Subject: Three-finger hand for our collaborative arms

Hello,

Our laboratory studies how a part can be turned and re-seated while it is held. The grippers we can buy only open and close, so we need a three-finger robotic hand. We must command each finger's root bend, tip bend and sideways lean separately, the lean by at least 10 degrees either way. Our parts are 30 to 90 mm across, and the fingertip faces should stay parallel on them.

The hand should press with 30 N at the middle of each fingertip, carry 1 kg in a pinch and 3 kg in a wrap, and close from wide open in 1.5 s when empty. People stand beside it, so a grip must hold when the motor supply is cut or fails.

It goes on an ISO 9409-1-50-4-M6 flange. Please keep the fingertips within 300 mm of the flange, the body within a 150 mm circle (cable plug aside) and the mass under 2 kg. The arm's cord has a five-pole M8 plug to IEC 61076-2-104, rated 3 A a contact, with 24 V and CAN. The room is dry and clean. We record contact sounds, so no fan. Our technicians want to change a motor with hand tools without stripping a finger.

We expect to take ten a year for ourselves and partner laboratories, at about 20,000 euros each. There is no money for tooling that only pays off in the hundreds.

The builder is a general precision engineering firm. It mills, turns, grinds, cuts and bends sheet, welds and prints plastics. Its regular suppliers do castings, mouldings, gears, heat treatment, plating, circuit boards and catalogue motion parts.

Regards,
Head of the manipulation laboratory

## Design

**What the grips ask of each joint**

Three separate motions a finger make nine driven axes. I set the root axis 43.5 mm from the tip axis and make the tip 34.5 mm long. The fingertip force acts 20 mm beyond the tip axis, so at most 64 mm above the root.

| Axis | Needed | Given, rated |
|---|---|---|
| Tip | 30 N × 20 mm = 0.6 N m | 0.7 N m |
| Root, pinch | 30 N × 64 mm = 1.9 N m | 3.6 N m, peak 4.2 |
| Spread, 1 kg hanging sideways on one finger | 9.8 N × 64 mm = 0.6 N m | 1.4 N m |
| Spread, 3 kg sideways on one inner pad | 29.4 N × 33 mm = 1.0 N m | 1.4 N m |

A user will also close the hand hard on something large. I take 250 N on an inner pad as the rated wrap: at a lever of 11.6 mm that is 2.9 N m at the root.

**Where nine motors can go**

| Choice | Alternative | Why it loses |
|---|---|---|
| Motors in the base, push rods to the fingers | Motors in the fingers | Motor, brake and encoder are 69 mm long and the inner segment is 43.5 mm; leads would cross moving joints |
| Two rods a finger, together for root and opposed for spread | One motor for root, one for spread | The root gets one screw's force instead of two, and the spread needs a linkage of its own |
| Rods | Tendons | Tendons only pull, so each motion needs two, or a spring that eats grip force |
| Ball screws with brakes | Sliding screws that lock themselves | At an assumed 35 % efficiency one gives 80 N; the tip needs 118 N |

Six root motors stand in a ring of 15 mm radius, 1 mm apart. The three tip motors hang at radius 51.5 mm behind the fingers, which makes the housing six-sided, with short faces over them.

**One drive, used nine times**

The price aim settles this: one motor, screw size and bearing pair everywhere. The 14 mm, 6 W motor gives 6.9 mN m. Through a 5.3:1 head and a 1 mm lead that is 0.0069 × 5.3 × 2π / 0.001 = 230 N before losses. I use 100 N continuously at a root screw (130 N limit) and 135 N at a tip screw (170 N limit).

- **Tip.** The linkage lever is smallest at the widest parallel grip, 6.6 mm. The slider must give 0.6 / 0.0066 = 91 N, or 118 N with an estimated 23 % lost in pins and sleeves. At 135 N the fingertip presses with 34 N.
- **Root and spread together.** In an upright pinch the root takes 45 N from each screw, and 1 kg hanging sideways takes 42 N more. That is 87 N of 100 N before friction.
- **Speed.** 70°/s at a 21.5 mm lever is 26 mm/s, or about 8,400 rpm at the motor.
- **Holding.** 170 N drives back with at most 27 / 5.3 = 5.1 mN m at the motor. The spring-applied brake holds 8 mN m.

A matched pair of 3 × 8 × 3 angular-contact bearings takes thrust both ways, with a static rating of 470 N. A dog with play couples the motor, so the motor sees no thrust and pulls straight out. Its play of about 2° each way is worth 0.012 mm of travel in all.

**Keeping side load off the screws**

Each root slider runs on an MGN5H carriage. Its rod acts 7 mm from the screw, so 130 N makes 0.9 N m against a static rating of 2.3 N m. The tip slider runs on two 3 mm rods. Its offset of 10 mm makes 1.7 N m at 170 N, which 22 mm sleeves take as a 77 N couple. The tip nut sits in a rocker that tilts and floats, so it needs no setting.

**Carrying the finger**

A yoke turns on an 8 mm trunnion for spread, and two 4 mm pivot screws in its ears carry the root. For strength I take all that the root screws can give at their limit, not the 4.2 N m counted on for gripping: 2 × 130 N × 21.5 mm = 5.6 N m, or 5.6 / 0.0116 = 480 N at the middle of the inner pad. With the rods' pull, and with the finger wide open, up to about 630 N acts along the hand's axis on the yoke, 13.7 mm from the middle of the trunnion's bush: 8.6 N m. Yoke and pivots run in bronze under this load, so they are of alloy steel.

The frame is two three-armed plates and two tiers of ribs, let into three 5 mm spines. A one-piece frame would need deep milling from a large block. Flat pieces are cheap at ten a year, and let each column be built on the bench. The ribs hook round the spines, so shape and not screw friction takes the outward force.

**Pieces and processes at ten hands a year**

| Pieces | Material | Process | What it asks |
|---|---|---|---|
| Adapter, base plate | 6061 | turned, milled | round fits, few set-ups |
| Motor and bearing plates, spines, middle ribs, shelves, fingertips | 6061 | milled | cutter radii inside, reliefs where edges seat |
| Top ribs, column heads, sliders, finger frames, cranks, links, bearing retainer and caps | 7075 | milled | bores that must align share a set-up |
| Yokes, nut rockers, pivot and clevis screws | 42CrMo4, nickel plated | milled or turned | bar bought already tempered |
| Drive dogs, thrust nuts | 303 stainless | turned, milled | – |
| Bushes and sleeves | phosphor bronze | turned | pressed in |
| Axles | 420 stainless | sawn, hardened, ground | plain pins, tapped ends |
| Housing, board cage, palm | PA12 | nylon powder printing | bosses and windows cost nothing extra |
| Pads | NBR | moulded | simple shapes, small moulds |
| Pad backing | 304 stainless | laser-cut, tapped | flat |
| Driver boards | FR4 | etched, reflowed | one design for three fingers |

An injection-moulded housing loses on tooling. Motors, screws, guides, bearings, rod ends, pins and connectors are bought.

**Leads and supply**

No lead crosses a joint. Each motor has one lead to its finger's board, and two short leads chain the three boards. At the current limits the motor contact carries 6 × 0.24 + 3 × 0.32 + 9 × 0.042 = 2.8 A. Logic has its own contact, so position counts survive a motor stop. The shared ground carries logic's 0.1 A as well, 2.9 A in all.

**Building and repairing it**

1. Fit the root bearings and their retainer to the bearing plate.
2. Build three columns aside, with rails, sliders, tip screw and yoke. Push them into the plate, then fit the root screws, middle ribs and palm.
3. Lower the finished fingers into their yokes, connect the rods and fit the top ribs.
4. Push on the root motor pack from behind, then bolt on the tip motors.
5. Fit boards, spacers, housing and base plate. Set the hand in the adapter on the arm.

With the housing off, a tip motor leaves with its shelf by two bolts. The root motors withdraw as a pack once the tip motors are off. The fingers stay assembled.

**Check against the brief**

| Target | Verdict |
|---|---|
| Three commands a finger, lean 10° | Met: 15° either way for 30 to 90 mm parts; less near the ends of root travel |
| Parallel faces, 30 to 90 mm | Met: up to 105 mm |
| 30 N at a fingertip | Missed with people in reach: the lower root limit leaves 1.6 N m / 64 mm = 25 N. Met by calculation only with them out of reach: 34 N at the widest grip |
| 1 kg pinch, 3 kg wrap | Missed with people in reach if one finger has to hold the part sideways: 1 kg asks 42 N of each root screw, and the lower limit gives 38 N. To be tested otherwise: at the full limit joint torques are met one at a time, but with all 3 kg sideways on one finger its rods leave only about 100 N for the inner pad; slip depends on the parts, and the lower root limit leaves less force still |
| Close in 1.5 s | Met by calculation: 71° at 70°/s is 1.0 s |
| Grip holds without power | Met by the brakes: 8 against 5.1 mN m. To be tested: how much force is left as the NBR pads relax |
| People beside it | Missed: see the caught hand below |
| 300 mm reach | Met: 14 + 86 + 80 + 43.5 + 34.5 = 258 mm |
| 150 mm circle | Met: about 130 mm |
| Under 2 kg | To be tested: estimated at 1.6 kg, or perhaps 1.8 kg with the adapter |
| Flange and cord | Met: four M6 on a 50 mm circle, 31.5 mm pilot; at most 2.9 of 3 A a contact, and 44 W / 24 V = 1.8 A in a quick grasp |
| No fan | To be tested: lifted brakes alone make 9 W; the controller pauses at 90 °C in a winding |
| Dry, clean room | Met: joints are open and greased yearly |
| Motor change | Met: hex keys free a tip motor by two bolts, or the root pack, with the fingers whole |
| Ten a year, little tooling | Met: only small pad moulds |
| 20,000 euros | Not costed, so open until all pieces are priced; served by identical drives, flat milled parts, printed covers and catalogue rod ends |

Trade-offs I accept, except where I say otherwise:

- The top ribs' hooks reach an estimated 390 MPa at the current limit, hence 7075, which yields at about 500 MPa. Their fatigue life under repeated hard grips has still to be worked out.
- The column head's seat should stay shut to about 7.7 N m, against an estimated 6.7 N m of outward tipping at the current limit. That is a thin margin, to be tested. I don't accept what happens 6 mm nearer the pad's root end: 5.6 N m / 5.6 mm = 1,000 N, and at 14 mm above the seat that is 14 N m, which opens it and overloads the hooks. The pad's shape must change there.
- A spread finger that grips hard loads one cheek, and gives an estimated 0.3 to 0.5 mm sideways.
- Grip force is only inferred from motor current.
- Encoders sit on the motors, so the fingers must open fully to home each time the logic supply returns.

Two dangers I do not accept:

- **Dropped part.** Homing unasked would let go of a part that the brakes had held through a power cut. The controllers must therefore keep the brakes on until someone has hold of the part and commands homing, so the arm waits for a person after such a cut.
- **Caught hand.** At the full root limit an inner pad can press with 480 N at its middle, and the brakes keep that grip after a stop. The 140 N that ISO/TS 15066 allows on a hand leaves the root at most 140 N × 11.6 mm = 1.6 N m, or 38 N a screw. I will deliver the hand with that lower limit set, and the full one may be set only where a guard keeps people out. The lower limit is too little for the 30 N pinch (45 N), for that pinch with 1 kg held sideways (87 N) and for the rated wrap. It also holds from the middle of the pad outward only: 6 mm nearer the root the lever is 5.6 mm and the pad presses with 140 N × 11.6 / 5.6 = 290 N, and about 12 mm nearer there is no lever left. No current limit keeps a hand safe there, so I miss that need too: hands must be kept out of that end of the pad, or its shape changed, and how has to be worked out. The force has still to be measured along the whole pad. Freeing a caught hand is a need I miss. The fingers need a release that works without the motor supply; how a person reaches it, how it lets go under load and what keeps it from dropping a part by accident have to be worked out.

To the laboratory: the model that follows has neither this release nor a remedy for the pad's root end yet. It also lacks the lower root limit and the homing command: it still allows 0.24 A a root motor, and homes once the logic supply comes on. I will not pass the hand for use until all four are in and tested.

design.py (build123d, millimetres) builds the pieces and their assembly, and ends with product, the parts list, where each made piece names the folder of its shop programs. Its other words: bodies: what moves as one, the first standing still; joins: how the copies of a body hold; joints: a tree, each at 0 in the pose drawn; stops: copies that meet at the end of a range; loops: pins that close a linkage; couples: gears, screws, belts and cables; cables: drawn only; order: each copy with the way it comes from, and how far; show: about six seconds of the product at work; stands: false if it is held, hung or bolted down; mounted: what a wall, door or bench holds; part_of: the larger machine; yearly: how many are made in a year; spec: the ratings, loads, sizes and flows of such a product; drives: what moves each axis; tools: tool points with their payload. Part 1 of 3:

FILE: design.py
"""Three-finger robot hand: nine ball-screw drives in the base work three linkage fingers.

A finger's frame has X radial (r), Y across the finger (t) and Z along the hand's axis (h), from the housing's front face.
"""

from math import acos, atan2, cos, degrees, hypot, radians, sin, sqrt

from build123d import *


FINGER_ANGLES = (30, 150, 270)
SIDES = (1, -1)
LEAD_IN, SMALL_LEAD_IN, EDGE_BREAK, RIM_BEVEL = 0.3, 0.15, 0.2, 0.4
PLAY, PIVOT_PLAY, PRESS = 0.04, 0.03, 0.02  # pressing a bush in takes up half of a pivot's play
PITCH = {2: 0.4, 2.5: 0.45, 3: 0.5, 4: 0.7, 5: 0.8, 7: 0.75, 8: 1}
CLEARANCE = {2: 2.2, 2.5: 2.7, 3: 3.4, 4: 4.5, 6: 6.6}
COUNTERSINK = {2: 5.5, 4: 9.2}
COUNTERBORE = {2: (4.2, 2.2), 2.5: (4.8, 2.7)}  # for cap screws: diameter, depth

# Housing: the long faces lie between the fingers, the short ones behind them
HOUSING_LONG, HOUSING_SHORT, HOUSING_LENGTH, HOUSING_CORNER, HOUSING_EDGE = 44.5, 64, 86, 6, 1.5
HOUSING_WALL, HOUSING_SKIRT, HOUSING_GAP = 3.5, 2, 0.4  # the gap keeps the frame's load off the print
HOUSING_BOSS, HOUSING_BOSS_R, HOUSING_SEAT_D, HOUSING_SEAT = (8, 2.3, 10), 57.3, 6, 2.6
LAND_WAIST, LAND_HALF = 33, 18
WINDOW_WIDTH, WINDOW_LENGTH, WINDOW_H, WINDOW_BEVEL = 53, 24, -42.5, 0.8
VENT_D, VENT_INSET, VENT_X = 1, 7.5, (12, 14.5, 32, 34.5)
INLET_ANGLE, INLET_H, INLET_THREAD, INLET_LENGTH, INLET_NUT = -30, -70, 8, 9, 3
INLET_AF, INLET_FLANGE, INLET_COLLAR_D, INLET_PLAY = 10, 2, 17, 0.4  # a collar inside the wall holds the inlet's hexagon against turning

# Base plate, spacers and the adapter to the arm; the arm's side is ISO 9409-1-50-4-M6
BASE_THICK, BASE_FLOOR, BASE_INSET, BASE_CORNER = 6, 2, HOUSING_SKIRT + 0.3, 4
SPIGOT_D, SPIGOT_BORE, SPIGOT_LENGTH, SPIGOT_PLAY = 80, 68, 7.5, 0.12
SPACER_AT, SPACER_AF, SPACER_THREAD, SPACER_TAP = (48.3, 13.5), 7, 4, 10
SPACER_LENGTH = HOUSING_LENGTH - BASE_THICK
ADAPTER_D, ADAPTER_THICK, ADAPTER_EDGE, ADAPTER_DEPTH, ADAPTER_HOLE, ADAPTER_LEAD_IN = 116, 14, 4, 8, 20, 0.5
POCKET_R, POCKET_WIDTH, POCKET_ARC, POCKET_DEPTH = 49, 12, 92, 11  # in the adapter's back, between the lock screws
LOCK_ANGLES, LOCK_DEPTH, LOCK_THREAD, LOCK_LENGTH, LOCK_POINT, LOCK_TAP = (0, 120, 240), 4, 5, 16, 1.2, 10
DIMPLE_D, DIMPLE_PILOT, DIMPLE_DEPTH, DIMPLE_RISE = 4.6, 1.5, 3, 0.3  # the cone points bear on one flank and draw the spigot in
FLANGE_PCD, FLANGE_SPIGOT, FLANGE_SPIGOT_LENGTH, FLANGE_DOWEL = 50, 31.5, 3, 6
KEY_D, KEY_LENGTH, KEY_ANGLE, KEY_HOLE_D, KEY_HOLE_DEPTH = 3, 10, 60, 3.2, 4.5  # a dowel lets the spigot seat one way round only

# Frame: two three-armed plates and two tiers of ribs, let into three spines
ARM_HALF, WAIST, WAIST_BLEND = 20.5, 32, 5
MOTOR_TIER, BEARING_TIER, MIDDLE_TIER, TOP_TIER = (0, 5), (16.2, 23.2), (38, 46), (61, 66)
MIDDLE_WAIST, TOP_WAIST, RIB_TURN = 26, 27.5, 30
SPINE_IN, SPINE_OUT, NECK_HALF, FOOT_HALF = 39, 44, 17, 9.5
SPINE_MID, SPINE_TOP = (SPINE_IN + SPINE_OUT) / 2, TOP_TIER[1]
SLOT_HALF, SLOT_FLOOR = 5.6, 40
CORBEL_OUT, CORBEL_T, CORBEL_LOW = 47.5, (7.5, 13.5), 58  # two corbels widen the column head's seat
HOOK_OUT, HOOK_T, HOOK_RELIEF = 46.5, 15, 1.1  # the ribs reach round the spine, and take the grip's outward force by their shape
TIE_THREAD, TIE_TAP = 2.5, 6.5  # one screw draws each spine against the bearing plate
FOOT_TIE_H, FOOT_TIE_TAP = 2.9, 3.7  # another clamps its foot to the motor plate
EAR_END, EAR_HALF = 52, 17.5
NOTCH_PLAY, NOTCH_RELIEF, FORK_RELIEF, FORK_LEAD_IN = 0.05, 1.1, 1.6, 0.6
EDGE_TAP, HEAD_TAP, SHELF_TAP, RAIL_TAP = 5.6, 4.8, 3.7, 5.9
GROOVE_DEPTH, GROOVE_CORNER = 0.8, 2.6  # takes the tip screw's thrust from the bearing shelf
CORE_HOLE, ARM_HOLE, ARM_HOLE_AT = 12, 12, 24

# Palm
PALM_TOP, PALM_THICK, PALM_WAIST, PALM_ARM, PALM_RISER = 66, 3, 11, 5, 23.5
DISH_D, DISH_DEPTH = 15, 1.4
PALM_DEEP, PALM_LEG, PALM_SCREW_R = 8, 13, 29.5

# One drive: gear motor with brake, dog, thrust nut, a pair of angular-contact bearings and a 4 x 1 ball screw
MOTOR_D, MOTOR_LENGTH, MOTOR_PILOT, MOTOR_PCD, ENCODER_D, ENCODER_LENGTH = 14, 51, 6, 10, 13, 9
BRAKE_D, BRAKE_LENGTH = 14, 9
SHAFT_D, SHAFT_LENGTH, SHAFT_FLAT = 3, 11, 1.2
DOG_D, DOG_BODY, TONGUE_WIDTH, TONGUE_HIGH, TONGUE_LEAD_IN, DOG_PLAY = 8.5, 3.7, 2.4, 1.6, 0.5, 0.3
THRUST_NUT_BODY, THRUST_NUT_LENGTH, THRUST_NUT_NOSE = 2.5, 4.8, 4.3
BEARING_D, BEARING_WIDTH, BEARING_PROUD, LIP_D = 8, 3, 0.1, 6.6  # the pair stands proud of its seat, so that retainer or cap clamps the outer rings
CAP_THICK, CAP_HUB, CAP_EYE, CAP_SCREW_R, CAP_ANGLE, CAP_TAP = 2, 5.3, 2.5, 6.5, 45, 4.6
SCREW_D, SCREW_LEAD, JOURNAL, JOURNAL_THREAD, ROOT_SCREW_LENGTH, TIP_SCREW_LENGTH = 4, 1, 9, 3.6, 40, 34
COLLAR_D, COLLAR = 4.5, 1.3
NUT_D, NUT_LENGTH, NUT_THREAD, NUT_NOSE, LOCK_NUT_AF, LOCK_NUT = 9, 7, 7, 5, 10, 2
NUT_FLOAT = 0.3  # each way: a root ball nut centres itself on its screw, and is tightened with the slider run down to the bearings
ROOT_SCREW_R, ROD_T, TIP_SCREW_R, TIP_RISE = 13, 7.5, 51.5, 17
NUT_HOLE, LOCK_NUT_WAY = NUT_THREAD + 2 * NUT_FLOAT, LOCK_NUT_AF / 2 + NUT_FLOAT
BEARING_SEAT = 2 * BEARING_WIDTH - BEARING_PROUD
BEARING_H, SHOULDER_H = BEARING_TIER[0] - BEARING_PROUD, BEARING_TIER[0] + BEARING_SEAT
THRUST_NUT_H = BEARING_H - THRUST_NUT_LENGTH
DOG_H = THRUST_NUT_H - DOG_PLAY - DOG_BODY

# The retainer of the twelve root bearings is screwed on through the bearing plate
RETAINER_SCREW_AT, RETAINER_EYE = (26, 12), 3

# Root sliders on long MGN5H carriages; their heights are from the ball of the push rod
RAIL_T, RAIL_WIDTH, RAIL_HIGH, RAIL_START, RAIL_LENGTH, RAIL_HOLES, RAIL_SEAT = 10.5, 5, 3.6, 20.8, 46, (30, 45, 60), 0.8
CARRIAGE_WIDTH, CARRIAGE_LENGTH, CARRIAGE_HIGH, CARRIAGE_HOLES, CARRIAGE_TAP, CARRIAGE_Z = 12, 19, 6, 8, 1.5, -13
CARRIAGE_FACE = SPINE_IN - CARRIAGE_HIGH
DATUM_HALF, DATUM_HIGH, DATUM_START = RAIL_T - RAIL_WIDTH / 2, 1, 23.4  # both rails lie against this rib of the spine
WELL_IN, WELL_T, WELL_FLOOR, WELL_CORNER = 31.2, 3.8, 20.5, 1.6  # rail and carriage reach into a well in the bearing plate
BAR_Z, BAR_BOSS, LEG_THICK, LEG_HALF, LEG_TOP = (-20, -15), 5.5, 2.5, 6.1, -2.95  # the leg's top meets the column head's toe
LIP_THICK, LIP_HIGH = 1.3, 1.5  # a lip squares the slider on its carriage
LUG_R, LUG_HALF, LUG_IN = 20, 2.8, 1.2  # the rod end clears the screw however it rolls on its ball

# Column behind each finger, with the tip slider on two guide rods
SHELF_HALF, SHELF_CENTRE, SHELF_FLAT, SHELF_BOLT_T = 12.5, 49.5, 59, 5
COLUMN_OUT = SHELF_CENTRE + SHELF_HALF
MOTOR_SHELF = tuple(h + TIP_RISE for h in MOTOR_TIER)
BEARING_SHELF = tuple(h + TIP_RISE for h in BEARING_TIER)
HEAD_THICK, HEAD_HALF, HEAD_TOE, HEAD_BAY, TOE_HALF, HEAD_ROUND, HEAD_BEVEL_END = 4, 15.5, 31.5, 38.3, 10, 13.5, 54.5
HEAD_THREAD, HEAD_SCREW_T = 2.5, 8.3
HEAD_DOWEL_AT, HEAD_DOWEL_D, HEAD_DOWEL_LENGTH = (44.8, 10.2), 2.5, 6  # two dowels place the head and take the grip's outward force
KEEL_IN, KEEL_DEEP, TOE_RISE, NUT_WAY, NUT_WAY_TOP = CORBEL_OUT + 0.3, 1.6, 1.1, 4.9, 71.8  # the head is thicker beyond its seat, and clears the rails and the ball nut
HEAD_TOP = SPINE_TOP + HEAD_THICK
BOSS_D, BOSS_IN, BOSS_OUT, POST_STEP, POST_BLEND = 13, 51, 60.3, 74.8, 3.1
POST_IN, POST_COVE = 55, 1.6
GUIDE_D, GUIDE_T, GUIDE_LENGTH = 3, 9, 52
GUIDE_FOOT = GUIDE_D + 0.02  # slip fit in the motor shelf
SLEEVE_D, SLEEVE_LENGTH, SLEEVE_WAY = 4.5, 22, 5.2
CLEVIS_R, CLEVIS_HALF, CLEVIS_EYE, CLEVIS_BACK, CLEVIS_FLOOR, CLEVIS_BLEND = SPINE_MID, 5.25, 3, 46.1, -4.5, 3.1
CLEVIS_HEAD_D, CLEVIS_NECK_D, CLEVIS_NECK, CLEVIS_SOCKET, CLEVIS_SOCKET_DEPTH = 3.6, 2.3, 0.8, 2.05, 1.6  # the clevis screw, for a 2 key
CLEVIS_PILOT, CLEVIS_PILOT_DEPTH = CLEVIS_SOCKET + 0.05, CLEVIS_SOCKET_DEPTH + 0.3
TIP_SLIDER_R, TIP_SLIDER_Z, TIP_SLIDER_CORNERS = (48, 57), (-6.2, -1.1), (3.3, 5)

# The tip ball nut sits in a rocker, whose crowned ears grip two tongues of the slider: it tilts and floats, and takes thrust only
ROCKER_HALF, ROCKER_Z, ROCKER_FLOAT, ROCKER_CORNER = 4.4, (-6.2, -1.2), 0.2, 1.1
CROWN_HALF, CROWN_OUT, CROWN_R, CROWN_PLAY = 1.75, 5.6, 8, 0.03
TONGUE_THICK, FORK_CORNER, RECESS_IN, RECESS_HALF = 2.5, 3.4, 49, CROWN_OUT + ROCKER_FLOAT

# Push rods: two ball links on a stud, each locked by its own nut
ROOT_ROD_LENGTH, TIP_ROD_LENGTH, ROD_END_LENGTH, ROD_TAP, ROOT_STUD, TIP_STUD = 27, 32.4, 11.5, 5.2, 12, 18
BALL_D, BALL_BORE, BALL_WIDTH, EYE_D, EYE_WIDTH, SHANK_D, ROD_THREAD = 6.35, 3, 5, 8.5, 2.6, 4, 2.5
FORK_HALF = BALL_WIDTH / 2 + 0.05
PIN_D, FORK_PIN_LENGTH, TIP_PIN_LENGTH = 2.5, 8, 18

# Root joint: the yoke's own trunnion turns in the column head, and two pivot screws in its ears carry the finger
ROOT_R, ROOT_H = 42, 80
YOKE_IN, YOKE_OUT, YOKE_EAR, EAR_IN, EAR_OUT = 4.6, 8.5, 4.3, 13.5, 16.5
YOKE_NOTCH_T, YOKE_NOTCH_X, YOKE_NOTCH_SLOPE = 9.2, 3.9, 39  # the notches follow the back of the open finger
SCALLOP_X, SCALLOP = 2, 4  # room for the tip rod
SPREAD_D, SPREAD_ROOT, SPREAD_BUSH, SPREAD_THREAD, SPREAD_TAP = 8, 0.4, 10, 3, 6
WASHER_D, WASHER_THICK = 9, 0.8
SPREAD_END = BOSS_OUT - ROOT_R + 0.15
PIVOT_HEAD_D, PIVOT_HEAD, PIVOT_SOCKET, PIVOT_SOCKET_DEPTH = 7, 1.3, 2.55, 2.4  # for a 2.5 key
PIVOT_THREAD, PIVOT_PITCH, PIVOT_NECK_D, PIVOT_NECK, PIVOT_D, ROOT_BUSH = 5, 0.5, 4.3, 1, 4, 5.5
PIVOT_PILOT, PIVOT_PILOT_DEPTH = PIVOT_SOCKET + 0.05, PIVOT_SOCKET_DEPTH + 0.6

# Inner segment, from the root axis: Z runs to the tip axis, -X is the gripping side
SEGMENT_LENGTH, CHEEK_IN, CHEEK_THICK, WEB_THICK = 43.5, 10, 3, 2
CHEEK_OUT = CHEEK_IN + CHEEK_THICK
CRANK_AT, FRONT_AT, FRONT_SLOPE, FRONT_LENGTH = (-21.5, 2.5), (-28.5, 3), 19, 36
ROOT_EYE, TIP_EYE, CRANK_EYE, ROOT_EYE_BLEND, CRANK_EYE_BLEND = 3.9, 3.4, 3, 5, 8
CHEEK_BACK = ((-3, -1), (3.2, 0), (1.6, SEGMENT_LENGTH))
CHEEK_WINDOW = ((-22.7, 6.2), (0.2, 3.8), (-1.3, 39.7), (-13.2, 34.6))
CHEEK_GUSSET = 5  # the window's corner is rounded wide over the crank's axle, where the cheek bends most
AXLE_D, AXLE_LENGTH, AXLE_TAP, PIVOT_BUSH = BALL_BORE - 0.01, 2 * CHEEK_OUT - PLAY, 3.6, 4.5  # the axles slide in, and their end screws nip the cheeks
PAD_WIDTH, PAD_THICK, PAD_EDGE = 22.5, 4, 2.5

# Crank, and the link, which is bowed round the rod end when the tip leans right out
CRANK_HALF, CRANK_HUB, CRANK_BELLY, CRANK_END, CRANK_FLOOR = 4.5, 4.1, 4.6, 2.8, 6
FORK_FLARE, FORK_FLARE_START = 0.8, 2.2  # the fork opens toward the tip rod, which leans sideways as the finger spreads
LINK_ARM, ROD_ARM = 11.5, 19
LINK_LENGTH, LINK_THICK, LINK_WIDTH, LINK_EYE, LINK_BUSH = 40.5, 3.2, 3.6, 2.9, 4
LINK_KNEE, LINK_RELIEF, LINK_RELIEF_ANGLE = (-2.8, 6.5), 4.6, 62

# Fingertip, from the tip axis
TIP_HALF, TIP_LENGTH, TIP_FACE, TIP_THICK, TIP_BARREL, TIP_THROAT, TIP_CORNER = 9.5, 34.5, -13.2, 3.2, 3.2, 5.6, 5.5
TIP_PIN_AT, TIP_SLOT_HALF = (-6, 2.5), 1.8
TIP_SLOTS = ((TIP_FACE, 1, 2.2), (-10.2, -1.8, 5.8))  # for the link's shank and its eye: from, to, top
TIP_PAD_START, TIP_PAD_INSET, TIP_SCREWS, TIP_SCREW_SUNK = 0.5, 0.6, (11, 22), 0.5
TIP_PAD_ROWS = ((0, 1.2), (14, 4), (26, 4), (33.5, 1.6))  # place along the pad, thickness
BACKING_WIDTH, BACKING_LENGTH, BACKING_THICK, BACKING_CORNER, BACKING_AT = 12, 23, 1.5, 2, 18.5  # the plate that the tip pad is screwed on by

# Bushes: bore, seat, interference, length, flange diameter and thickness, chamfer in the flange
BUSHES = {
    "Guide sleeve": (GUIDE_D + 0.05, SLEEVE_D, PRESS, SLEEVE_LENGTH, 0, 0, 0),
    "Spread bush": (SPREAD_D, SPREAD_BUSH, 1.5 * PRESS, BOSS_OUT - BOSS_IN + 0.1, 12, 0.45, SPREAD_ROOT),
    "Root bush": (PIVOT_D, ROOT_BUSH, PRESS, CHEEK_THICK, 6.5, 0.4, LEAD_IN),
    "Pivot bush": (AXLE_D + PIVOT_PLAY, PIVOT_BUSH, PRESS, 4, 6, 0.4, LEAD_IN),
    "Long link bush": (PIN_D + PIVOT_PLAY, LINK_BUSH, PRESS, BALL_WIDTH, 0, 0, 0),
    "Short link bush": (PIN_D + PIVOT_PLAY, LINK_BUSH, PRESS, 2 * TIP_SLOT_HALF - 0.1, 0, 0, 0),
}

# Driver boards on their cage
BOARD_WIDTH, BOARD_LENGTH, BOARD_THICK, BOARD_V, BOARD_H = 56, 58, 1.6, 25, -35
BOARD_HOLES = [(s * 24, y) for s in SIDES for y in (-25, 13)]
MOTOR_SOCKET_X, POWER_SOCKET_X = (-18.6, -6.7, 5.2), 19.3  # power comes in at the rear edge, and goes on from the middle of the side
MOTOR_SOCKET, POWER_SOCKET, MOTOR_SOCKET_BACK = (10, 4.3, 2.9), (14.9, 11.5, 6.1), 0.5
CAGE_LONG, CAGE_SHORT, CAGE_WALL, CAGE_LENGTH, CAGE_SCREW_R = 22.7, 36, 2, 60, 31.5
CAGE_WINDOW, BOARD_BOSS, CAGE_BOSS = (36, 44), (5.5, 1.7, 6.5), (7, 2.3, 11)  # bosses: outside, pilot hole, length

LEAN, TIP_LEAN = 25, 0
ROOT_RANGE, TIP_RANGE, SPREAD_RANGE = (-16, 55), (-72, 15), (-15, 15)


def turned(point, angle):
    a = radians(angle)
    return (point[0] * cos(a) - point[1] * sin(a), point[0] * sin(a) + point[1] * cos(a))


def facing(point, direction):
    """A place whose Z points along direction: the mouth of a hole, or the seat of a screw."""
    return Plane(point, z_dir=direction).location


def waist_r(waist, t):
    """Where the line t of one finger meets the waist between two fingers."""
    return (waist - t * sin(radians(60))) / cos(radians(60))


def mid(tier):
    return sum(tier) / 2


# Holes, as the places of their mouths in a finger's frame
DRIVES = [Pos(ROOT_SCREW_R, ROD_T), Pos(ROOT_SCREW_R, -ROD_T), Pos(TIP_SCREW_R, 0, TIP_RISE)]
FLIP = Rot(180, 0, 0)
BEARING_SEATS = [d * Pos(0, 0, BEARING_TIER[0]) * FLIP for d in DRIVES]
RETAINER_EYES = [(RETAINER_SCREW_AT[0], s * RETAINER_SCREW_AT[1]) for s in (-1, 1)]
RETAINER_HOLES = [Pos(*p) for p in RETAINER_EYES + [turned((hypot(ROOT_SCREW_R, ROD_T), 0), a) for a in (0, 60)]]
CAP = DRIVES[2] * Pos(0, 0, BEARING_H) * Rot(0, 0, CAP_ANGLE) * FLIP
CAP_HOLES = [Pos(s * CAP_SCREW_R, 0, CAP_THICK) for s in SIDES]
CAP_TAPS = [CAP * p * Pos(0, 0, -CAP_THICK - BEARING_PROUD) for p in CAP_HOLES]
MOTOR_HOLES = [Pos(s * MOTOR_PCD / 2, 0, MOTOR_TIER[1]) for s in SIDES]
SET_SCREW_HOLE = facing((DOG_D / 2, 0, DOG_BODY / 2), (1, 0, 0))
THIRDS = [Rot(0, 0, a) for a in (0, 120, 240)]
SPACER_HOLES = [Pos(SPACER_AT[0], s * SPACER_AT[1]) for s in SIDES]
HOUSING_HOLE = facing((HOUSING_BOSS_R, 0, 0), (0, 0, -1))
CAGE_HOLE = Pos(CAGE_SCREW_R, 0, MOTOR_TIER[1])
RAIL_TAPS = [facing((SPINE_IN, s * RAIL_T, h), (-1, 0, 0)) for s in SIDES for h in RAIL_HOLES]
HEAD_HOLES = [Pos(SPINE_MID, s * HEAD_SCREW_T, HEAD_TOP) for s in SIDES]
HEAD_DOWELS = [Pos(HEAD_DOWEL_AT[0], s * HEAD_DOWEL_AT[1], SPINE_TOP) for s in SIDES]
TIE_HOLE, TIE_THREAD_HOLE = (facing((r, 0, mid(BEARING_TIER)), (1, 0, 0)) for r in (SPINE_OUT, SPINE_IN))
FOOT_TIE_HOLE, FOOT_TIE_THREAD_HOLE = (facing((r, 0, FOOT_TIE_H), (1, 0, 0)) for r in (SPINE_OUT, SPINE_IN))
SPREAD_SEAT = facing((BOSS_IN, 0, ROOT_H), (-1, 0, 0))
GUIDE_HOLES = [Pos(TIP_SCREW_R, s * GUIDE_T) for s in SIDES]
LOCK_HOLES = [Rot(0, 0, a) * facing((0, 0, -LOCK_DEPTH), (1, 0, 0)) for a in LOCK_ANGLES]
DIMPLES = [Pos(0, 0, DIMPLE_RISE) * p * Pos(0, 0, SPIGOT_D / 2) for p in LOCK_HOLES]
FLANGE_HOLES = [Pos(*turned((FLANGE_PCD / 2, 0), a), -ADAPTER_DEPTH) for a in (45, 135, 225, 315)]
FLANGE_DOWEL_HOLE = Pos(0, FLANGE_PCD / 2, -ADAPTER_DEPTH)
KEY = Pos(*turned(((SPIGOT_D + SPIGOT_BORE) / 4, 0), KEY_ANGLE))
KEY_SEAT, KEY_HOLE = KEY * Pos(0, 0, -ADAPTER_DEPTH), KEY * Pos(0, 0, -SPIGOT_LENGTH) * FLIP
TIP_SCREW_HOLES = [facing((TIP_FACE + TIP_THICK, 0, z), (1, 0, 0)) for z in TIP_SCREWS]
BACKING_HOLES = [Pos(0, z - TIP_PAD_START, BACKING_THICK) for z in TIP_SCREWS]
PALM_HOLE = Pos(*turned((PALM_SCREW_R, 0), 60), MIDDLE_TIER[1])
FRONT = Pos(FRONT_AT[0], 0, FRONT_AT[1]) * Rot(0, FRONT_SLOPE, 0)
BOARD = Rot(0, 0, -150) * Plane((0, BOARD_V, BOARD_H), (1, 0, 0), (0, 1, 0)).location
INLET = Rot(0, 0, INLET_ANGLE) * facing((HOUSING_LONG, 0, INLET_H), (1, 0, 0))


def edge_holes(tier, t=ARM_HALF):
    return [facing((SPINE_MID, s * t, mid(tier)), (0, s, 0)) for s in SIDES]


def shelf_holes(shelf, r, t, way):
    return [facing((r, s * t, mid(shelf)), (way, 0, 0)) for s in SIDES]


def rib_holes(tier):
    near, far = edge_holes(tier)
    return [near, THIRDS[1] * far]


def across(x, z, t):
    """The two mouths of a hole that runs across the finger."""
    return [facing((x, s * t, z), (0, s, 0)) for s in SIDES]


def pin_through(centre, length):
    return facing(centre - (0, length / 2, 0), (0, 1, 0))


def carriage_holes(side):
    return [facing((CARRIAGE_FACE - LEG_THICK, side * RAIL_T + s * CARRIAGE_HOLES / 2, CARRIAGE_Z), (-1, 0, 0)) for s in SIDES]


SPINE_EDGE_TAPS = edge_holes(MOTOR_TIER, FOOT_HALF) + [p for tier in (BEARING_TIER, MIDDLE_TIER, TOP_TIER) for p in edge_holes(tier, NECK_HALF)]
SPINE_TOP_TAPS = [p * Pos(0, 0, -HEAD_THICK) for p in HEAD_HOLES]
SHELF_SCREW_HOLES, SHELF_TAPS = (shelf_holes(BEARING_SHELF, r, RAIL_T, -1) for r in (SPINE_IN, SPINE_OUT - GROOVE_DEPTH))
SHELF_BOLT_HOLES, SHELF_BOLT_TAPS = shelf_holes(MOTOR_SHELF, SHELF_FLAT, SHELF_BOLT_T, 1), shelf_holes(MOTOR_SHELF, SPINE_IN, SHELF_BOLT_T, -1)
CHEEK = FRONT.inverse()
CHEEK_HOLES = [(d, [CHEEK * p for p in across(*at, CHEEK_OUT)]) for at, d in (((0, 0), ROOT_BUSH), ((0, SEGMENT_LENGTH), BALL_BORE), (CRANK_AT, BALL_BORE))]

ROOT = Pos(ROOT_R, 0, ROOT_H)
SEGMENT = ROOT * Rot(0, LEAN, 0)
TIP = SEGMENT * Pos(0, 0, SEGMENT_LENGTH) * Rot(0, TIP_LEAN - LEAN, 0)
CRANK_AXIS = (SEGMENT * Pos(CRANK_AT[0], 0, CRANK_AT[1])).position
TIP_PIN = (TIP * Pos(TIP_PIN_AT[0], 0, TIP_PIN_AT[1])).position
REACH = TIP_PIN - CRANK_AXIS
CRANK_ANGLE = degrees(atan2(REACH.Z, REACH.X) - acos((LINK_ARM**2 + REACH.length**2 - LINK_LENGTH**2) / (2 * LINK_ARM * REACH.length)))
CRANK = Pos(CRANK_AXIS) * Rot(0, -CRANK_ANGLE, 0)
LINK_PIN = (CRANK * Pos(LINK_ARM, 0, 0)).position
LINK = Pos(LINK_PIN) * Rot(0, degrees(atan2(TIP_PIN.X - LINK_PIN.X, TIP_PIN.Z - LINK_PIN.Z)), 0)
ROD_LENGTHS = (ROOT_ROD_LENGTH, ROOT_ROD_LENGTH, TIP_ROD_LENGTH)
UPPER_BALLS = [CRANK_AXIS + (0, ROD_T, 0), CRANK_AXIS - (0, ROD_T, 0), (CRANK * Pos(ROD_ARM, 0, 0)).position]
LOWER_BALLS = [Vector(r, b.Y, b.Z - sqrt(length**2 - (b.X - r) ** 2)) for r, b, length in zip((LUG_R, LUG_R, CLEVIS_R), UPPER_BALLS, ROD_LENGTHS)]
RODS = [Pos(a) * Rot(0, degrees(atan2(b.X - a.X, b.Z - a.Z)), 0) for a, b in zip(LOWER_BALLS, UPPER_BALLS)]
SLIDERS = [Pos(0, 0, b.Z) for b in LOWER_BALLS]
ACCESS_D, ACCESS_HOLE = CLEVIS_HEAD_D + 0.1, across(CLEVIS_R, round(LOWER_BALLS[2].Z, 1), ARM_HALF)[0]  # the clevis screw goes in and out through the spine

ON, UNDER = (Align.CENTER, Align.CENTER, Align.MIN), (Align.CENTER, Align.CENTER, Align.MAX)


def bore(d, depth):
    Cylinder(d / 2, depth, align=UNDER, mode=Mode.SUBTRACT)


def funnel(d, mouth):
    Cone(d / 2, mouth / 2, (mouth - d) / 2, align=UNDER, mode=Mode.SUBTRACT)


def seat(d, depth, lead_in=LEAD_IN):
    """A reamed hole with its lead-in."""
    bore(d, depth)
    funnel(d, d + 2 * lead_in)


def tapped(d, depth):
    """A blind thread, and the tap drill's hole beyond it."""
    bore(d, depth)
    bore(d - PITCH[d], depth + 2 * PITCH[d])


def countersunk(d, depth):
    bore(CLEARANCE[d], depth)
    funnel(CLEARANCE[d], COUNTERSINK[d])


def counterbored(d, depth):
    bore(CLEARANCE[d], depth)
    bore(*COUNTERBORE[d])


def bearing_seat(thick):
    """Bored from behind, up to a lip that takes the screw's pull."""
    seat(BEARING_D, BEARING_SEAT)
    bore(LIP_D, thick)


def boss(d, pilot, length):
    Cylinder(d / 2, length, align=UNDER)
    bore(pilot, length)


def span(x0, x1, y0, y1, mode=Mode.ADD):
    with Locations(((x0 + x1) / 2, (y0 + y1) / 2)):
        Rectangle(abs(x1 - x0), abs(y1 - y0), mode=mode)


def corners(sketch, *points):
    return [sketch.vertices().sort_by_distance((*p, 0))[0] for p in points]


def six_sided(long, short, corner):
    """The housing's section: short faces toward the fingers, long ones between them."""
    half = (long - short / 2) / sin(radians(60))
    with BuildSketch() as outline:
        Polygon(*[turned((short, s * half), a) for a in FINGER_ANGLES for s in (-1, 1)], align=None)
        fillet(outline.vertices(), corner)
    return outline.sketch


def three_armed(arm):
    """A frame plate's outline from the points of one arm's end, which run from its middle to its edge."""
    half = [*arm, (SPINE_OUT, ARM_HALF), (waist_r(WAIST, ARM_HALF), ARM_HALF)]
    whole = [(r, -t) for r, t in reversed(half)] + half
    with BuildSketch() as outline:
        Polygon(*[turned(p, a) for a in (0, 120, 240) for p in whole], align=None)
        fillet(corners(outline, *[turned(p, a) for a in (0, 120, 240) for p in (whole[0], whole[-1])]), WAIST_BLEND)
        with PolarLocations(0, 3), Locations(*[(SPINE_IN, s * (arm[0][1] - FORK_RELIEF)) for s in SIDES]):
            Circle(FORK_RELIEF, mode=Mode.SUBTRACT)  # relief for the spine's edges
    return outline.sketch


def make_adapter():
    with BuildPart() as adapter:
        Cylinder(ADAPTER_D / 2, ADAPTER_THICK, align=UNDER)
        fillet(adapter.edges().group_by(Axis.Z)[-1], ADAPTER_EDGE)
        with Locations((0, 0, -ADAPTER_THICK)):
            Cylinder(FLANGE_SPIGOT / 2, FLANGE_SPIGOT_LENGTH, align=UNDER)  # ISO 9409-1-50-4-M6 pilot
        chamfer(adapter.edges().group_by(Axis.Z)[0], ADAPTER_LEAD_IN)
        bore(SPIGOT_D, ADAPTER_DEPTH)
        funnel(SPIGOT_D, SPIGOT_D + 2 * ADAPTER_LEAD_IN)
        bore(ADAPTER_HOLE, ADAPTER_THICK + FLANGE_SPIGOT_LENGTH)
        with BuildSketch(Plane.XY.offset(-ADAPTER_THICK)):
            for a in LOCK_ANGLES:
                SlotArc(CenterArc((0, 0), POCKET_R, a + 60 - POCKET_ARC / 2, POCKET_ARC, mode=Mode.PRIVATE), POCKET_WIDTH)
        extrude(amount=POCKET_DEPTH, dir=(0, 0, 1), mode=Mode.SUBTRACT)
        with Locations(*FLANGE_HOLES):
            bore(CLEARANCE[6], ADAPTER_THICK)
        with Locations(FLANGE_DOWEL_HOLE):
            seat(FLANGE_DOWEL - PRESS, ADAPTER_THICK)
        with Locations(KEY_SEAT):
            seat(KEY_D - PRESS, ADAPTER_THICK)
        with Locations(*[p * Pos(0, 0, ADAPTER_D / 2) for p in LOCK_HOLES]):
            bore(LOCK_THREAD, (ADAPTER_D - SPIGOT_D) / 2 + 1)
            bore(LOCK_THREAD + 0.3, (ADAPTER_D - SPIGOT_D) / 2 - LOCK_TAP)
    return adapter.part


def make_base_plate():
    with BuildPart() as plate:
        extrude(six_sided(HOUSING_LONG - BASE_INSET, HOUSING_SHORT - BASE_INSET, BASE_CORNER), BASE_THICK)
        Cylinder((SPIGOT_D - SPIGOT_PLAY) / 2, SPIGOT_LENGTH, align=UNDER)
        bore(SPIGOT_BORE, SPIGOT_LENGTH)
        with Locations((0, 0, BASE_THICK)):
            bore(SPIGOT_BORE, BASE_THICK - BASE_FLOOR)
        with Locations(*[Rot(0, 0, a) * p * FLIP for a in FINGER_ANGLES for p in SPACER_HOLES]):
            countersunk(SPACER_THREAD, BASE_THICK)
        with Locations(*[Rot(0, 0, a) * HOUSING_HOLE for a in FINGER_ANGLES]):
            bore(CLEARANCE[3], BASE_THICK)
            bore(HOUSING_SEAT_D, HOUSING_SEAT)
        with Locations(*DIMPLES):
            bore(DIMPLE_PILOT, DIMPLE_DEPTH)
            funnel(DIMPLE_PILOT, DIMPLE_D)
        with Locations(KEY_HOLE):
            seat(KEY_HOLE_D, KEY_HOLE_DEPTH)
    return plate.part


def make_housing():
    inside = six_sided(HOUSING_LONG - HOUSING_WALL, HOUSING_SHORT - HOUSING_WALL, HOUSING_CORNER - HOUSING_WALL)
    with BuildSketch() as lands:
        add(inside)
        half = [(HOUSING_SHORT, LAND_HALF), (waist_r(LAND_WAIST, LAND_HALF), LAND_HALF)]
        Polygon(*[turned(p, a) for a in FINGER_ANGLES for p in [(r, -t) for r, t in reversed(half)] + half], align=None, mode=Mode.INTERSECT)
        fillet(corners(lands, *[turned((waist_r(HOUSING_LONG - HOUSING_WALL, LAND_HALF), s * LAND_HALF), a) for a in FINGER_ANGLES for s in SIDES]), 4)
    rear = Plane.XY.offset(-HOUSING_LENGTH)
    top = Plane((0, HOUSING_LONG, 0), (1, 0, 0), (0, 1, 0))
    window_faces = [top, Plane(Rot(0, 0, 120) * top.location)]
    with BuildPart() as housing:
        extrude(rear * six_sided(HOUSING_LONG, HOUSING_SHORT, HOUSING_CORNER), HOUSING_LENGTH - HOUSING_GAP)
        fillet(housing.edges().group_by(Axis.Z)[-1], HOUSING_EDGE)
        extrude(rear * inside, HOUSING_LENGTH - HOUSING_WALL, mode=Mode.SUBTRACT)
        extrude(lands.sketch, -HOUSING_WALL, mode=Mode.SUBTRACT)
        extrude(rear * six_sided(HOUSING_LONG - HOUSING_SKIRT, HOUSING_SHORT - HOUSING_SKIRT, BASE_CORNER), BASE_THICK, mode=Mode.SUBTRACT)
        chamfer(housing.faces().sort_by(Axis.Z)[0].inner_wires()[0].edges(), 2 * LEAD_IN)  # rebate for the base plate
        with BuildSketch(*window_faces):
            with Locations((0, -WINDOW_H)):
                RectangleRounded(WINDOW_WIDTH, WINDOW_LENGTH, 2)
            with Locations(*[(s * x, y) for s in SIDES for x in VENT_X for y in (VENT_INSET, HOUSING_LENGTH - VENT_INSET)]):
                Circle(VENT_D / 2)
        extrude(amount=-HOUSING_WALL, mode=Mode.SUBTRACT)
        walls = [housing.faces().sort_by_distance(face.from_local_coords((0, VENT_INSET)))[0] for face in window_faces]
        chamfer([edge for wall in walls for edge in wall.inner_wires().sort_by(SortBy.LENGTH)[-1].edges()], WINDOW_BEVEL)
        with Locations(*[Rot(0, 0, a) * Pos(0, 0, -SPACER_LENGTH) * HOUSING_HOLE for a in FINGER_ANGLES]):
            boss(*HOUSING_BOSS)
        with BuildSketch(Plane(INLET).offset(-HOUSING_WALL)):
            Circle(INLET_COLLAR_D / 2)
            RegularPolygon((INLET_AF + INLET_PLAY) / 2, 6, major_radius=False, mode=Mode.SUBTRACT)
        extrude(amount=-INLET_FLANGE)
        with Locations(INLET):
            bore(INLET_THREAD + INLET_PLAY, HOUSING_WALL)
    return housing.part


def make_board_cage():
    boards = [Rot(0, 0, a) * BOARD for a in FINGER_ANGLES]
    posts = [Rot(0, 0, a) * Pos(CAGE_SCREW_R, 0) for a in FINGER_ANGLES]
    with BuildPart() as cage:
        extrude(six_sided(CAGE_LONG, CAGE_SHORT, 3), -CAGE_LENGTH)
        extrude(six_sided(CAGE_LONG - CAGE_WALL, CAGE_SHORT - CAGE_WALL, 1), -CAGE_LENGTH, mode=Mode.SUBTRACT)
        with BuildSketch(*boards), Locations((0, mid([y for _, y in BOARD_HOLES[:2]]))):
            RectangleRounded(*CAGE_WINDOW, 4)
        extrude(amount=CAGE_LONG - CAGE_WALL - BOARD_V, mode=Mode.SUBTRACT)
        with Locations(*boards), Locations(*BOARD_HOLES):
            boss(*BOARD_BOSS)
        with Locations(*posts):
            boss(*CAGE_BOSS)
    return cage.part


def make_driver_board():
    with BuildPart() as board:
        with BuildSketch():
            RectangleRounded(BOARD_WIDTH, BOARD_LENGTH, 1)
            with Locations(*BOARD_HOLES):
                Circle(CLEARANCE[2.5] / 2, mode=Mode.SUBTRACT)
        extrude(amount=BOARD_THICK)
    return board.part


def make_motor_plate():
    fork = FOOT_HALF + NOTCH_PLAY
    with BuildPart() as plate:
        extrude(three_armed([(SPINE_IN, fork), (EAR_END, fork), (EAR_END, EAR_HALF), (SPINE_OUT, EAR_HALF)]), MOTOR_TIER[1])
        with Locations(*THIRDS):
            with Locations(*DRIVES[:2]):
                with Locations(FLIP):
                    seat(MOTOR_PILOT, MOTOR_TIER[1])
                with Locations(*MOTOR_HOLES):
                    bore(CLEARANCE[2], MOTOR_TIER[1])
            with Locations(*SPACER_HOLES):
                Hole(SPACER_THREAD / 2)
            with Locations(CAGE_HOLE):
                bore(CLEARANCE[3], MOTOR_TIER[1])
            with Locations(*edge_holes(MOTOR_TIER)):
                bore(CLEARANCE[2], ARM_HALF - FOOT_HALF)
            with Locations(FOOT_TIE_THREAD_HOLE):
                tapped(2, FOOT_TIE_TAP)
    return plate.part


def make_bearing_plate():
    low, high = BEARING_TIER
    fork = NECK_HALF + NOTCH_PLAY
    with BuildPart() as plate:
        extrude(Pos(0, 0, low) * three_armed([(SPINE_IN, fork), (SPINE_OUT - FORK_LEAD_IN, fork), (SPINE_OUT, fork + FORK_LEAD_IN)]), high - low)
        Hole(CORE_HOLE / 2)
        with BuildSketch(*[Plane(third).offset(WELL_FLOOR) for third in THIRDS]) as wells:
            span(WELL_IN, SPINE_OUT, WELL_T, fork)
            fillet(wells.vertices().group_by(Axis.X)[0], WELL_CORNER)
            mirror(about=Plane.XZ)
        extrude(amount=high - WELL_FLOOR, mode=Mode.SUBTRACT)
        with Locations(*THIRDS):
            with Locations(TIE_THREAD_HOLE):
                tapped(TIE_THREAD, TIE_TAP)
            with Locations(*BEARING_SEATS[:2]):
                bearing_seat(high - low)
            with Locations((0, 0, high)), Locations(*RETAINER_HOLES):
                counterbored(2, high - low)
            with Locations((ARM_HOLE_AT, 0, high)):
                bore(ARM_HOLE, high - low)
            with Locations(*edge_holes(BEARING_TIER)):
                bore(CLEARANCE[2], ARM_HALF - NECK_HALF)
    return plate.part


def make_bearing_retainer():
    with BuildPart() as retainer:
        extrude(round_eyes([(turned(p, a), RETAINER_EYE) for a in (0, 120, 240) for p in RETAINER_EYES]), CAP_THICK)
        Hole(CORE_HOLE / 2)
        with Locations(*THIRDS):
            with Locations(*DRIVES[:2]):
                Hole(LIP_D / 2)
            with Locations(*RETAINER_HOLES):
                Hole(2 / 2)
    return retainer.part


def make_bearing_cap():
    hub = ((0, 0), CAP_HUB)
    with BuildPart() as cap:
        extrude(round_eyes([((-CAP_SCREW_R, 0), CAP_EYE), hub, ((CAP_SCREW_R, 0), CAP_EYE), hub]), CAP_THICK)
        Hole(LIP_D / 2)
        with Locations(*CAP_HOLES):
            bore(CLEARANCE[2], CAP_THICK)
    return cap.part


def rib(tier, inner_waist):
    half = [
        (waist_r(inner_waist, NECK_HALF), NECK_HALF), (SPINE_OUT, NECK_HALF), (SPINE_OUT, HOOK_T), (HOOK_OUT, HOOK_T), (HOOK_OUT, ARM_HALF), (waist_r(WAIST, ARM_HALF), ARM_HALF),
    ]
    relief = Vector(SPINE_OUT, NECK_HALF) + Vector(turned((HOOK_RELIEF - 0.05, 0), 225))
    both_ends = lambda *points: [turned(p, RIB_TURN) for p in points] + [turned((r, -t), RIB_TURN + 120) for r, t in reversed(points)]
    with BuildPart() as bar:
        with BuildSketch(Plane.XY.offset(tier[0])) as outline:
            Polygon(*both_ends(*half), align=None)
            fillet(corners(outline, *both_ends(half[0], half[-1])), WAIST_BLEND)
            fillet(corners(outline, *both_ends(half[-2])), HOOK_OUT - SPINE_OUT)
            with Locations(*both_ends((relief.X, relief.Y))):
                Circle(HOOK_RELIEF, mode=Mode.SUBTRACT)  # relief for the spine's edge
        extrude(amount=tier[1] - tier[0])
        with Locations(Rot(0, 0, RIB_TURN)), Locations(*rib_holes(tier)):
            bore(CLEARANCE[2], ARM_HALF - HOOK_T)
    return bar.part


def make_middle_rib():
    with BuildPart() as bar:
        add(rib(MIDDLE_TIER, MIDDLE_WAIST))
        with Locations(Rot(0, 0, RIB_TURN) * PALM_HOLE):
            bore(2, MIDDLE_TIER[1] - MIDDLE_TIER[0])
    return bar.part


def make_top_rib():
    return rib(TOP_TIER, TOP_WAIST)


def make_spine():
    thick = SPINE_OUT - SPINE_IN
    notches = [(FOOT_HALF, -1, MOTOR_TIER[1]), *[(NECK_HALF, a - NOTCH_PLAY, b + NOTCH_PLAY) for a, b in (BEARING_TIER, MIDDLE_TIER)], (NECK_HALF, TOP_TIER[0], SPINE_TOP + 1)]
    with BuildPart() as spine:
        with BuildSketch(Plane.YZ.offset(SPINE_IN)) as outline:
            span(-ARM_HALF, ARM_HALF, 0, SPINE_TOP)
            for s in SIDES:
                for t, low, high in notches:
                    span(s * t, s * ARM_HALF, low, high, Mode.SUBTRACT)
                    with Locations(*[(s * (t + NOTCH_RELIEF), h) for h in (low, high) if 0 < h < SPINE_TOP]):
                        Circle(NOTCH_RELIEF, mode=Mode.SUBTRACT)  # relief for the ribs' edges
            span(-SLOT_HALF, SLOT_HALF, SLOT_FLOOR, SPINE_TOP, Mode.SUBTRACT)
            fillet(corners(outline, *[(s * SLOT_HALF, SLOT_FLOOR) for s in SIDES]), NOTCH_RELIEF)
            chamfer(corners(outline, *[(s * FOOT_HALF, 0) for s in SIDES]), FORK_LEAD_IN)
        extrude(amount=thick)
        chamfer(spine.edges().filter_by(Axis.Y).group_by(Axis.Z)[0].sort_by(Axis.X)[0], FORK_LEAD_IN)
        with BuildSketch(Plane.YZ.offset(SPINE_IN)):
            span(-DATUM_HALF, DATUM_HALF, DATUM_START, SPINE_TOP)
            add(outline.sketch_local, mode=Mode.INTERSECT)
        extrude(amount=-DATUM_HIGH)
        with BuildSketch(Plane.YZ.offset(SPINE_OUT)):
            span(*CORBEL_T, CORBEL_LOW, SPINE_TOP)
            mirror(about=Plane.YZ)
        extrude(amount=CORBEL_OUT - SPINE_OUT)
        with BuildSketch(Plane.YZ.offset(SPINE_OUT)), Locations((0, mid(BEARING_SHELF))):
            RectangleRounded(2 * (SHELF_HALF + GROOVE_CORNER), BEARING_SHELF[1] - BEARING_SHELF[0] + NOTCH_PLAY, GROOVE_CORNER)
        extrude(amount=-GROOVE_DEPTH, mode=Mode.SUBTRACT)
        with Locations(*SPINE_EDGE_TAPS):
            tapped(2, EDGE_TAP)
        with Locations(*SPINE_TOP_TAPS):
            tapped(HEAD_THREAD, HEAD_TAP)
        with Locations(*HEAD_DOWELS):
            seat(HEAD_DOWEL_D - PRESS, HEAD_DOWEL_LENGTH / 2, SMALL_LEAD_IN)
            bore(HEAD_DOWEL_D - 0.2, HEAD_DOWEL_LENGTH / 2 + 0.6)
        with Locations(*RAIL_TAPS, *SHELF_BOLT_TAPS):
            tapped(2, RAIL_TAP)
        with Locations(*SHELF_SCREW_HOLES, FOOT_TIE_HOLE):
            counterbored(2, thick)
        with Locations(TIE_HOLE):
            counterbored(TIE_THREAD, thick)
        with Locations(ACCESS_HOLE):
            bore(ACCESS_D, ARM_HALF)
    return spine.part


def make_palm():
    half, foot, shoulder, keel = PALM_ARM / 2, MIDDLE_TIER[1], MIDDLE_TIER[1] + PALM_LEG, PALM_TOP - PALM_DEEP
    inside, underside = TOP_WAIST - 0.4, PALM_TOP - PALM_THICK
    arms = [a + 60 for a in FINGER_ANGLES]
    ball = (DISH_D**2 / 4 + DISH_DEPTH**2) / (2 * DISH_DEPTH)
    with BuildPart() as palm:
        with BuildSketch(Plane.XY.offset(underside)):
            with BuildLine():
                for a in arms:
                    Line(turned((PALM_RISER, -half), a), turned((PALM_RISER, half), a))
                    ThreePointArc(turned((PALM_RISER, half), a), turned((PALM_WAIST, 0), a + 60), turned((PALM_RISER, -half), a + 120))
            make_face()
        extrude(amount=PALM_THICK)
        with BuildSketch(*[Plane.XZ.rotated((0, 0, a)) for a in arms]) as leg:
            Polygon((0, PALM_TOP), (0, keel), (inside - PALM_ARM, keel), (inside, keel - PALM_ARM), (inside, foot), (WAIST, foot), (WAIST, shoulder), (inside, shoulder), (inside, PALM_TOP), align=None)
            fillet(corners(leg, (inside, PALM_TOP)), 2)
        extrude(amount=half, both=True)
        with Locations(*[Rot(0, 0, a) * PALM_HOLE * FLIP for a in FINGER_ANGLES]):
            bore(CLEARANCE[2] + 0.2, PALM_LEG)
        with Locations((0, 0, PALM_TOP - DISH_DEPTH + ball)):
            Sphere(ball, mode=Mode.SUBTRACT)
    return palm.part


def shelf(tier, start, end):
    with BuildPart() as block:
        with BuildSketch(Plane.XY.offset(tier[0])):
            span(start, SHELF_CENTRE, -SHELF_HALF, SHELF_HALF)
            with Locations((SHELF_CENTRE, 0)):
                Circle(SHELF_HALF)
            span(start, end, -SHELF_HALF, SHELF_HALF, Mode.INTERSECT)
        extrude(amount=tier[1] - tier[0])
        chamfer(block.edges().group_by(Axis.Z)[-1].sort_by(Axis.X)[1:], RIM_BEVEL)
    return block.part


def make_motor_shelf():
    low, high = MOTOR_SHELF
    with BuildPart() as block:
        add(shelf(MOTOR_SHELF, SPINE_OUT, SHELF_FLAT))
        with Locations(*SHELF_BOLT_HOLES):
            bore(CLEARANCE[2], SHELF_FLAT - SPINE_OUT)  # bolted from outside, so that the tip motor comes off alone
        with Locations(DRIVES[2] * FLIP):
            seat(MOTOR_PILOT, high - low)
        with Locations(*[DRIVES[2] * p for p in MOTOR_HOLES]):
            bore(CLEARANCE[2], high - low)
        with Locations(*[p * Pos(0, 0, high) for p in GUIDE_HOLES]):
            seat(GUIDE_FOOT, high - low)
    return block.part


def make_bearing_shelf():
    low, high = BEARING_SHELF
    with BuildPart() as block:
        add(shelf(BEARING_SHELF, SPINE_OUT - GROOVE_DEPTH, COLUMN_OUT))
        with Locations(*SHELF_TAPS):
            tapped(2, SHELF_TAP)
        with Locations(BEARING_SEATS[2]):
            bearing_seat(high - low)
        with Locations(*CAP_TAPS):
            tapped(2, CAP_TAP)
        with Locations(*[p * Pos(0, 0, high) for p in GUIDE_HOLES]):
            bore(SLEEVE_WAY, high - low)
    return block.part

def make_column_head():
    radius, keel = BOSS_D / 2, SPINE_TOP - KEEL_DEEP
    plan = Pos(0, 0, keel) * round_eyes([((COLUMN_OUT - HEAD_ROUND, 0), HEAD_ROUND), *[((HEAD_TOE + 1, s * (HEAD_HALF - 1)), 1) for s in SIDES]])
    with BuildPart() as head:
        extrude(plan, HEAD_TOP - keel, dir=(0, 0, 1))
        chamfer(head.edges().group_by(Axis.Z)[-1], RIM_BEVEL)
        with BuildSketch(Plane.XY.offset(keel)):
            span(HEAD_BEVEL_END, COLUMN_OUT, -HEAD_HALF, HEAD_HALF)
        extrude(amount=HEAD_TOP - keel)
        with BuildSketch(Plane.YZ.offset(BOSS_IN)) as post:
            span(-radius - POST_BLEND - 1, radius + POST_BLEND + 1, keel, HEAD_TOP)
            span(-radius, radius, HEAD_TOP, ROOT_H)
            fillet(corners(post, *[(s * radius, HEAD_TOP) for s in SIDES]), POST_BLEND)
            with Locations((0, ROOT_H)):
                Circle(radius)
        extrude(amount=COLUMN_OUT - BOSS_IN)
        extrude(plan, ROOT_H + BOSS_D - keel, dir=(0, 0, 1), mode=Mode.INTERSECT)
        with BuildSketch(Plane.XZ) as side:
            span(HEAD_TOE, POST_IN, HEAD_TOP, ROOT_H - radius)
            span(BOSS_OUT, COLUMN_OUT + POST_COVE, POST_STEP, ROOT_H + BOSS_D)
            fillet(corners(side, (POST_IN, HEAD_TOP), (POST_IN, ROOT_H - radius), (BOSS_OUT, POST_STEP)), POST_COVE)
            span(HEAD_TOE, KEEL_IN, keel, SPINE_TOP)
            span(HEAD_TOE, SPINE_IN + 0.1, keel, SPINE_TOP + TOE_RISE)
        extrude(amount=HEAD_HALF, both=True, mode=Mode.SUBTRACT)
        with BuildSketch(Plane.XY.offset(keel)):
            span(HEAD_TOE, HEAD_BAY, -TOE_HALF, TOE_HALF)
            span(HEAD_TOE, KEEL_IN, -SLOT_HALF, SLOT_HALF)
            Polygon((KEEL_IN, -SLOT_HALF), (TIP_SCREW_R, -NUT_WAY), (TIP_SCREW_R, NUT_WAY), (KEEL_IN, SLOT_HALF), align=None)
            with Locations((TIP_SCREW_R, 0)):
                Circle(NUT_WAY)
        extrude(amount=NUT_WAY_TOP - keel, mode=Mode.SUBTRACT)
        with Locations(SPREAD_SEAT):
            seat(SPREAD_BUSH, COLUMN_OUT - BOSS_IN)
        with Locations(*HEAD_HOLES):
            bore(CLEARANCE[HEAD_THREAD], HEAD_THICK)
        with Locations(*[p * FLIP for p in HEAD_DOWELS]):
            seat(HEAD_DOWEL_D + PRESS / 2, HEAD_THICK, EDGE_BREAK)
        with Locations(*[p * Pos(0, 0, keel) * FLIP for p in GUIDE_HOLES]):
            seat(GUIDE_D - PRESS, HEAD_TOP - keel)
    return head.part


def make_drive_dog():  # its tongue has play in the thrust nut's slot, so the motor takes no thrust or side load; their lead-ins catch 13 degrees each way
    flank, top = TONGUE_WIDTH / 2, DOG_BODY + TONGUE_HIGH
    with BuildPart() as dog:
        Cylinder(DOG_D / 2, top, align=ON)
        chamfer(dog.edges().filter_by(GeomType.CIRCLE), EDGE_BREAK)
        Hole(SHAFT_D / 2)
        with BuildSketch(Plane.YZ):
            Polygon((flank, DOG_BODY), (DOG_D, DOG_BODY), (DOG_D, top), (flank - TONGUE_LEAD_IN, top), (flank, top - TONGUE_LEAD_IN), align=None)
            mirror(about=Plane.YZ)
        extrude(amount=DOG_D, both=True, mode=Mode.SUBTRACT)
        with Locations(SET_SCREW_HOLE):
            bore(2, DOG_D / 2)
    return dog.part


def make_thrust_nut():  # clamps both inner rings against the ball screw's collar
    flank = (TONGUE_WIDTH + DOG_PLAY) / 2
    with BuildPart() as nut:
        Cylinder(DOG_D / 2, THRUST_NUT_BODY, align=ON)
        chamfer(nut.edges().filter_by(GeomType.CIRCLE), EDGE_BREAK)
        Cylinder(THRUST_NUT_NOSE / 2, THRUST_NUT_LENGTH, align=ON)
        Hole(SHAFT_D / 2)
        with BuildSketch(Plane.YZ):
            Polygon((0, 0), (flank + LEAD_IN, 0), (flank, LEAD_IN), (flank, TONGUE_HIGH), (0, TONGUE_HIGH), align=None)
            mirror(about=Plane.YZ)
        extrude(amount=DOG_D, both=True, mode=Mode.SUBTRACT)
    return nut.part


def make_left_slider():
    low, high = BAR_Z
    leg_in, lug_out, carriage_side = CARRIAGE_FACE - LEG_THICK, ROD_T - BALL_WIDTH / 2, RAIL_T - CARRIAGE_WIDTH / 2
    near, far = carriage_side - LIP_THICK, RAIL_T + LEG_HALF
    with BuildPart() as slider:
        with BuildSketch(Plane.XY.offset(low)):
            with Locations((ROOT_SCREW_R, ROD_T)):
                Circle(BAR_BOSS)
            Polygon(
                (ROOT_SCREW_R, ROD_T - BAR_BOSS), (LUG_R - LUG_HALF, LUG_IN), (LUG_R + LUG_HALF, LUG_IN), (leg_in, near),
                (leg_in, far), (LUG_R - LUG_HALF, ROD_T + BAR_BOSS), (ROOT_SCREW_R, ROD_T + BAR_BOSS), align=None)
        extrude(amount=high - low)
        with BuildSketch(Plane.XY.offset(low)):
            span(leg_in, CARRIAGE_FACE, near, far)
            span(CARRIAGE_FACE, CARRIAGE_FACE + LIP_HIGH, near, carriage_side)
        extrude(amount=LEG_TOP - low)
        with BuildSketch(Plane.XY.offset(high)):
            span(LUG_R - LUG_HALF, LUG_R + LUG_HALF, LUG_IN, lug_out)
        extrude(amount=LUG_HALF - high)
        with BuildSketch(Plane.XY.offset(low)):
            span(0, ROOT_SCREW_R + LOCK_NUT_WAY, 0, far)  # this step keeps the lock nut from turning
        extrude(amount=LOCK_NUT, mode=Mode.SUBTRACT)
        with Locations((ROOT_SCREW_R, ROD_T, high)):
            bore(NUT_HOLE, high - low)
        with Locations(facing((LUG_R, lug_out, 0), (0, 1, 0))):
            bore(BALL_BORE, lug_out - LUG_IN)
        with Locations(*carriage_holes(1)):
            bore(CLEARANCE[2], LEG_THICK)
    return slider.part


def make_right_slider():
    with BuildPart() as slider:
        add(mirror(make_left_slider(), Plane.XZ, mode=Mode.PRIVATE))
    return slider.part
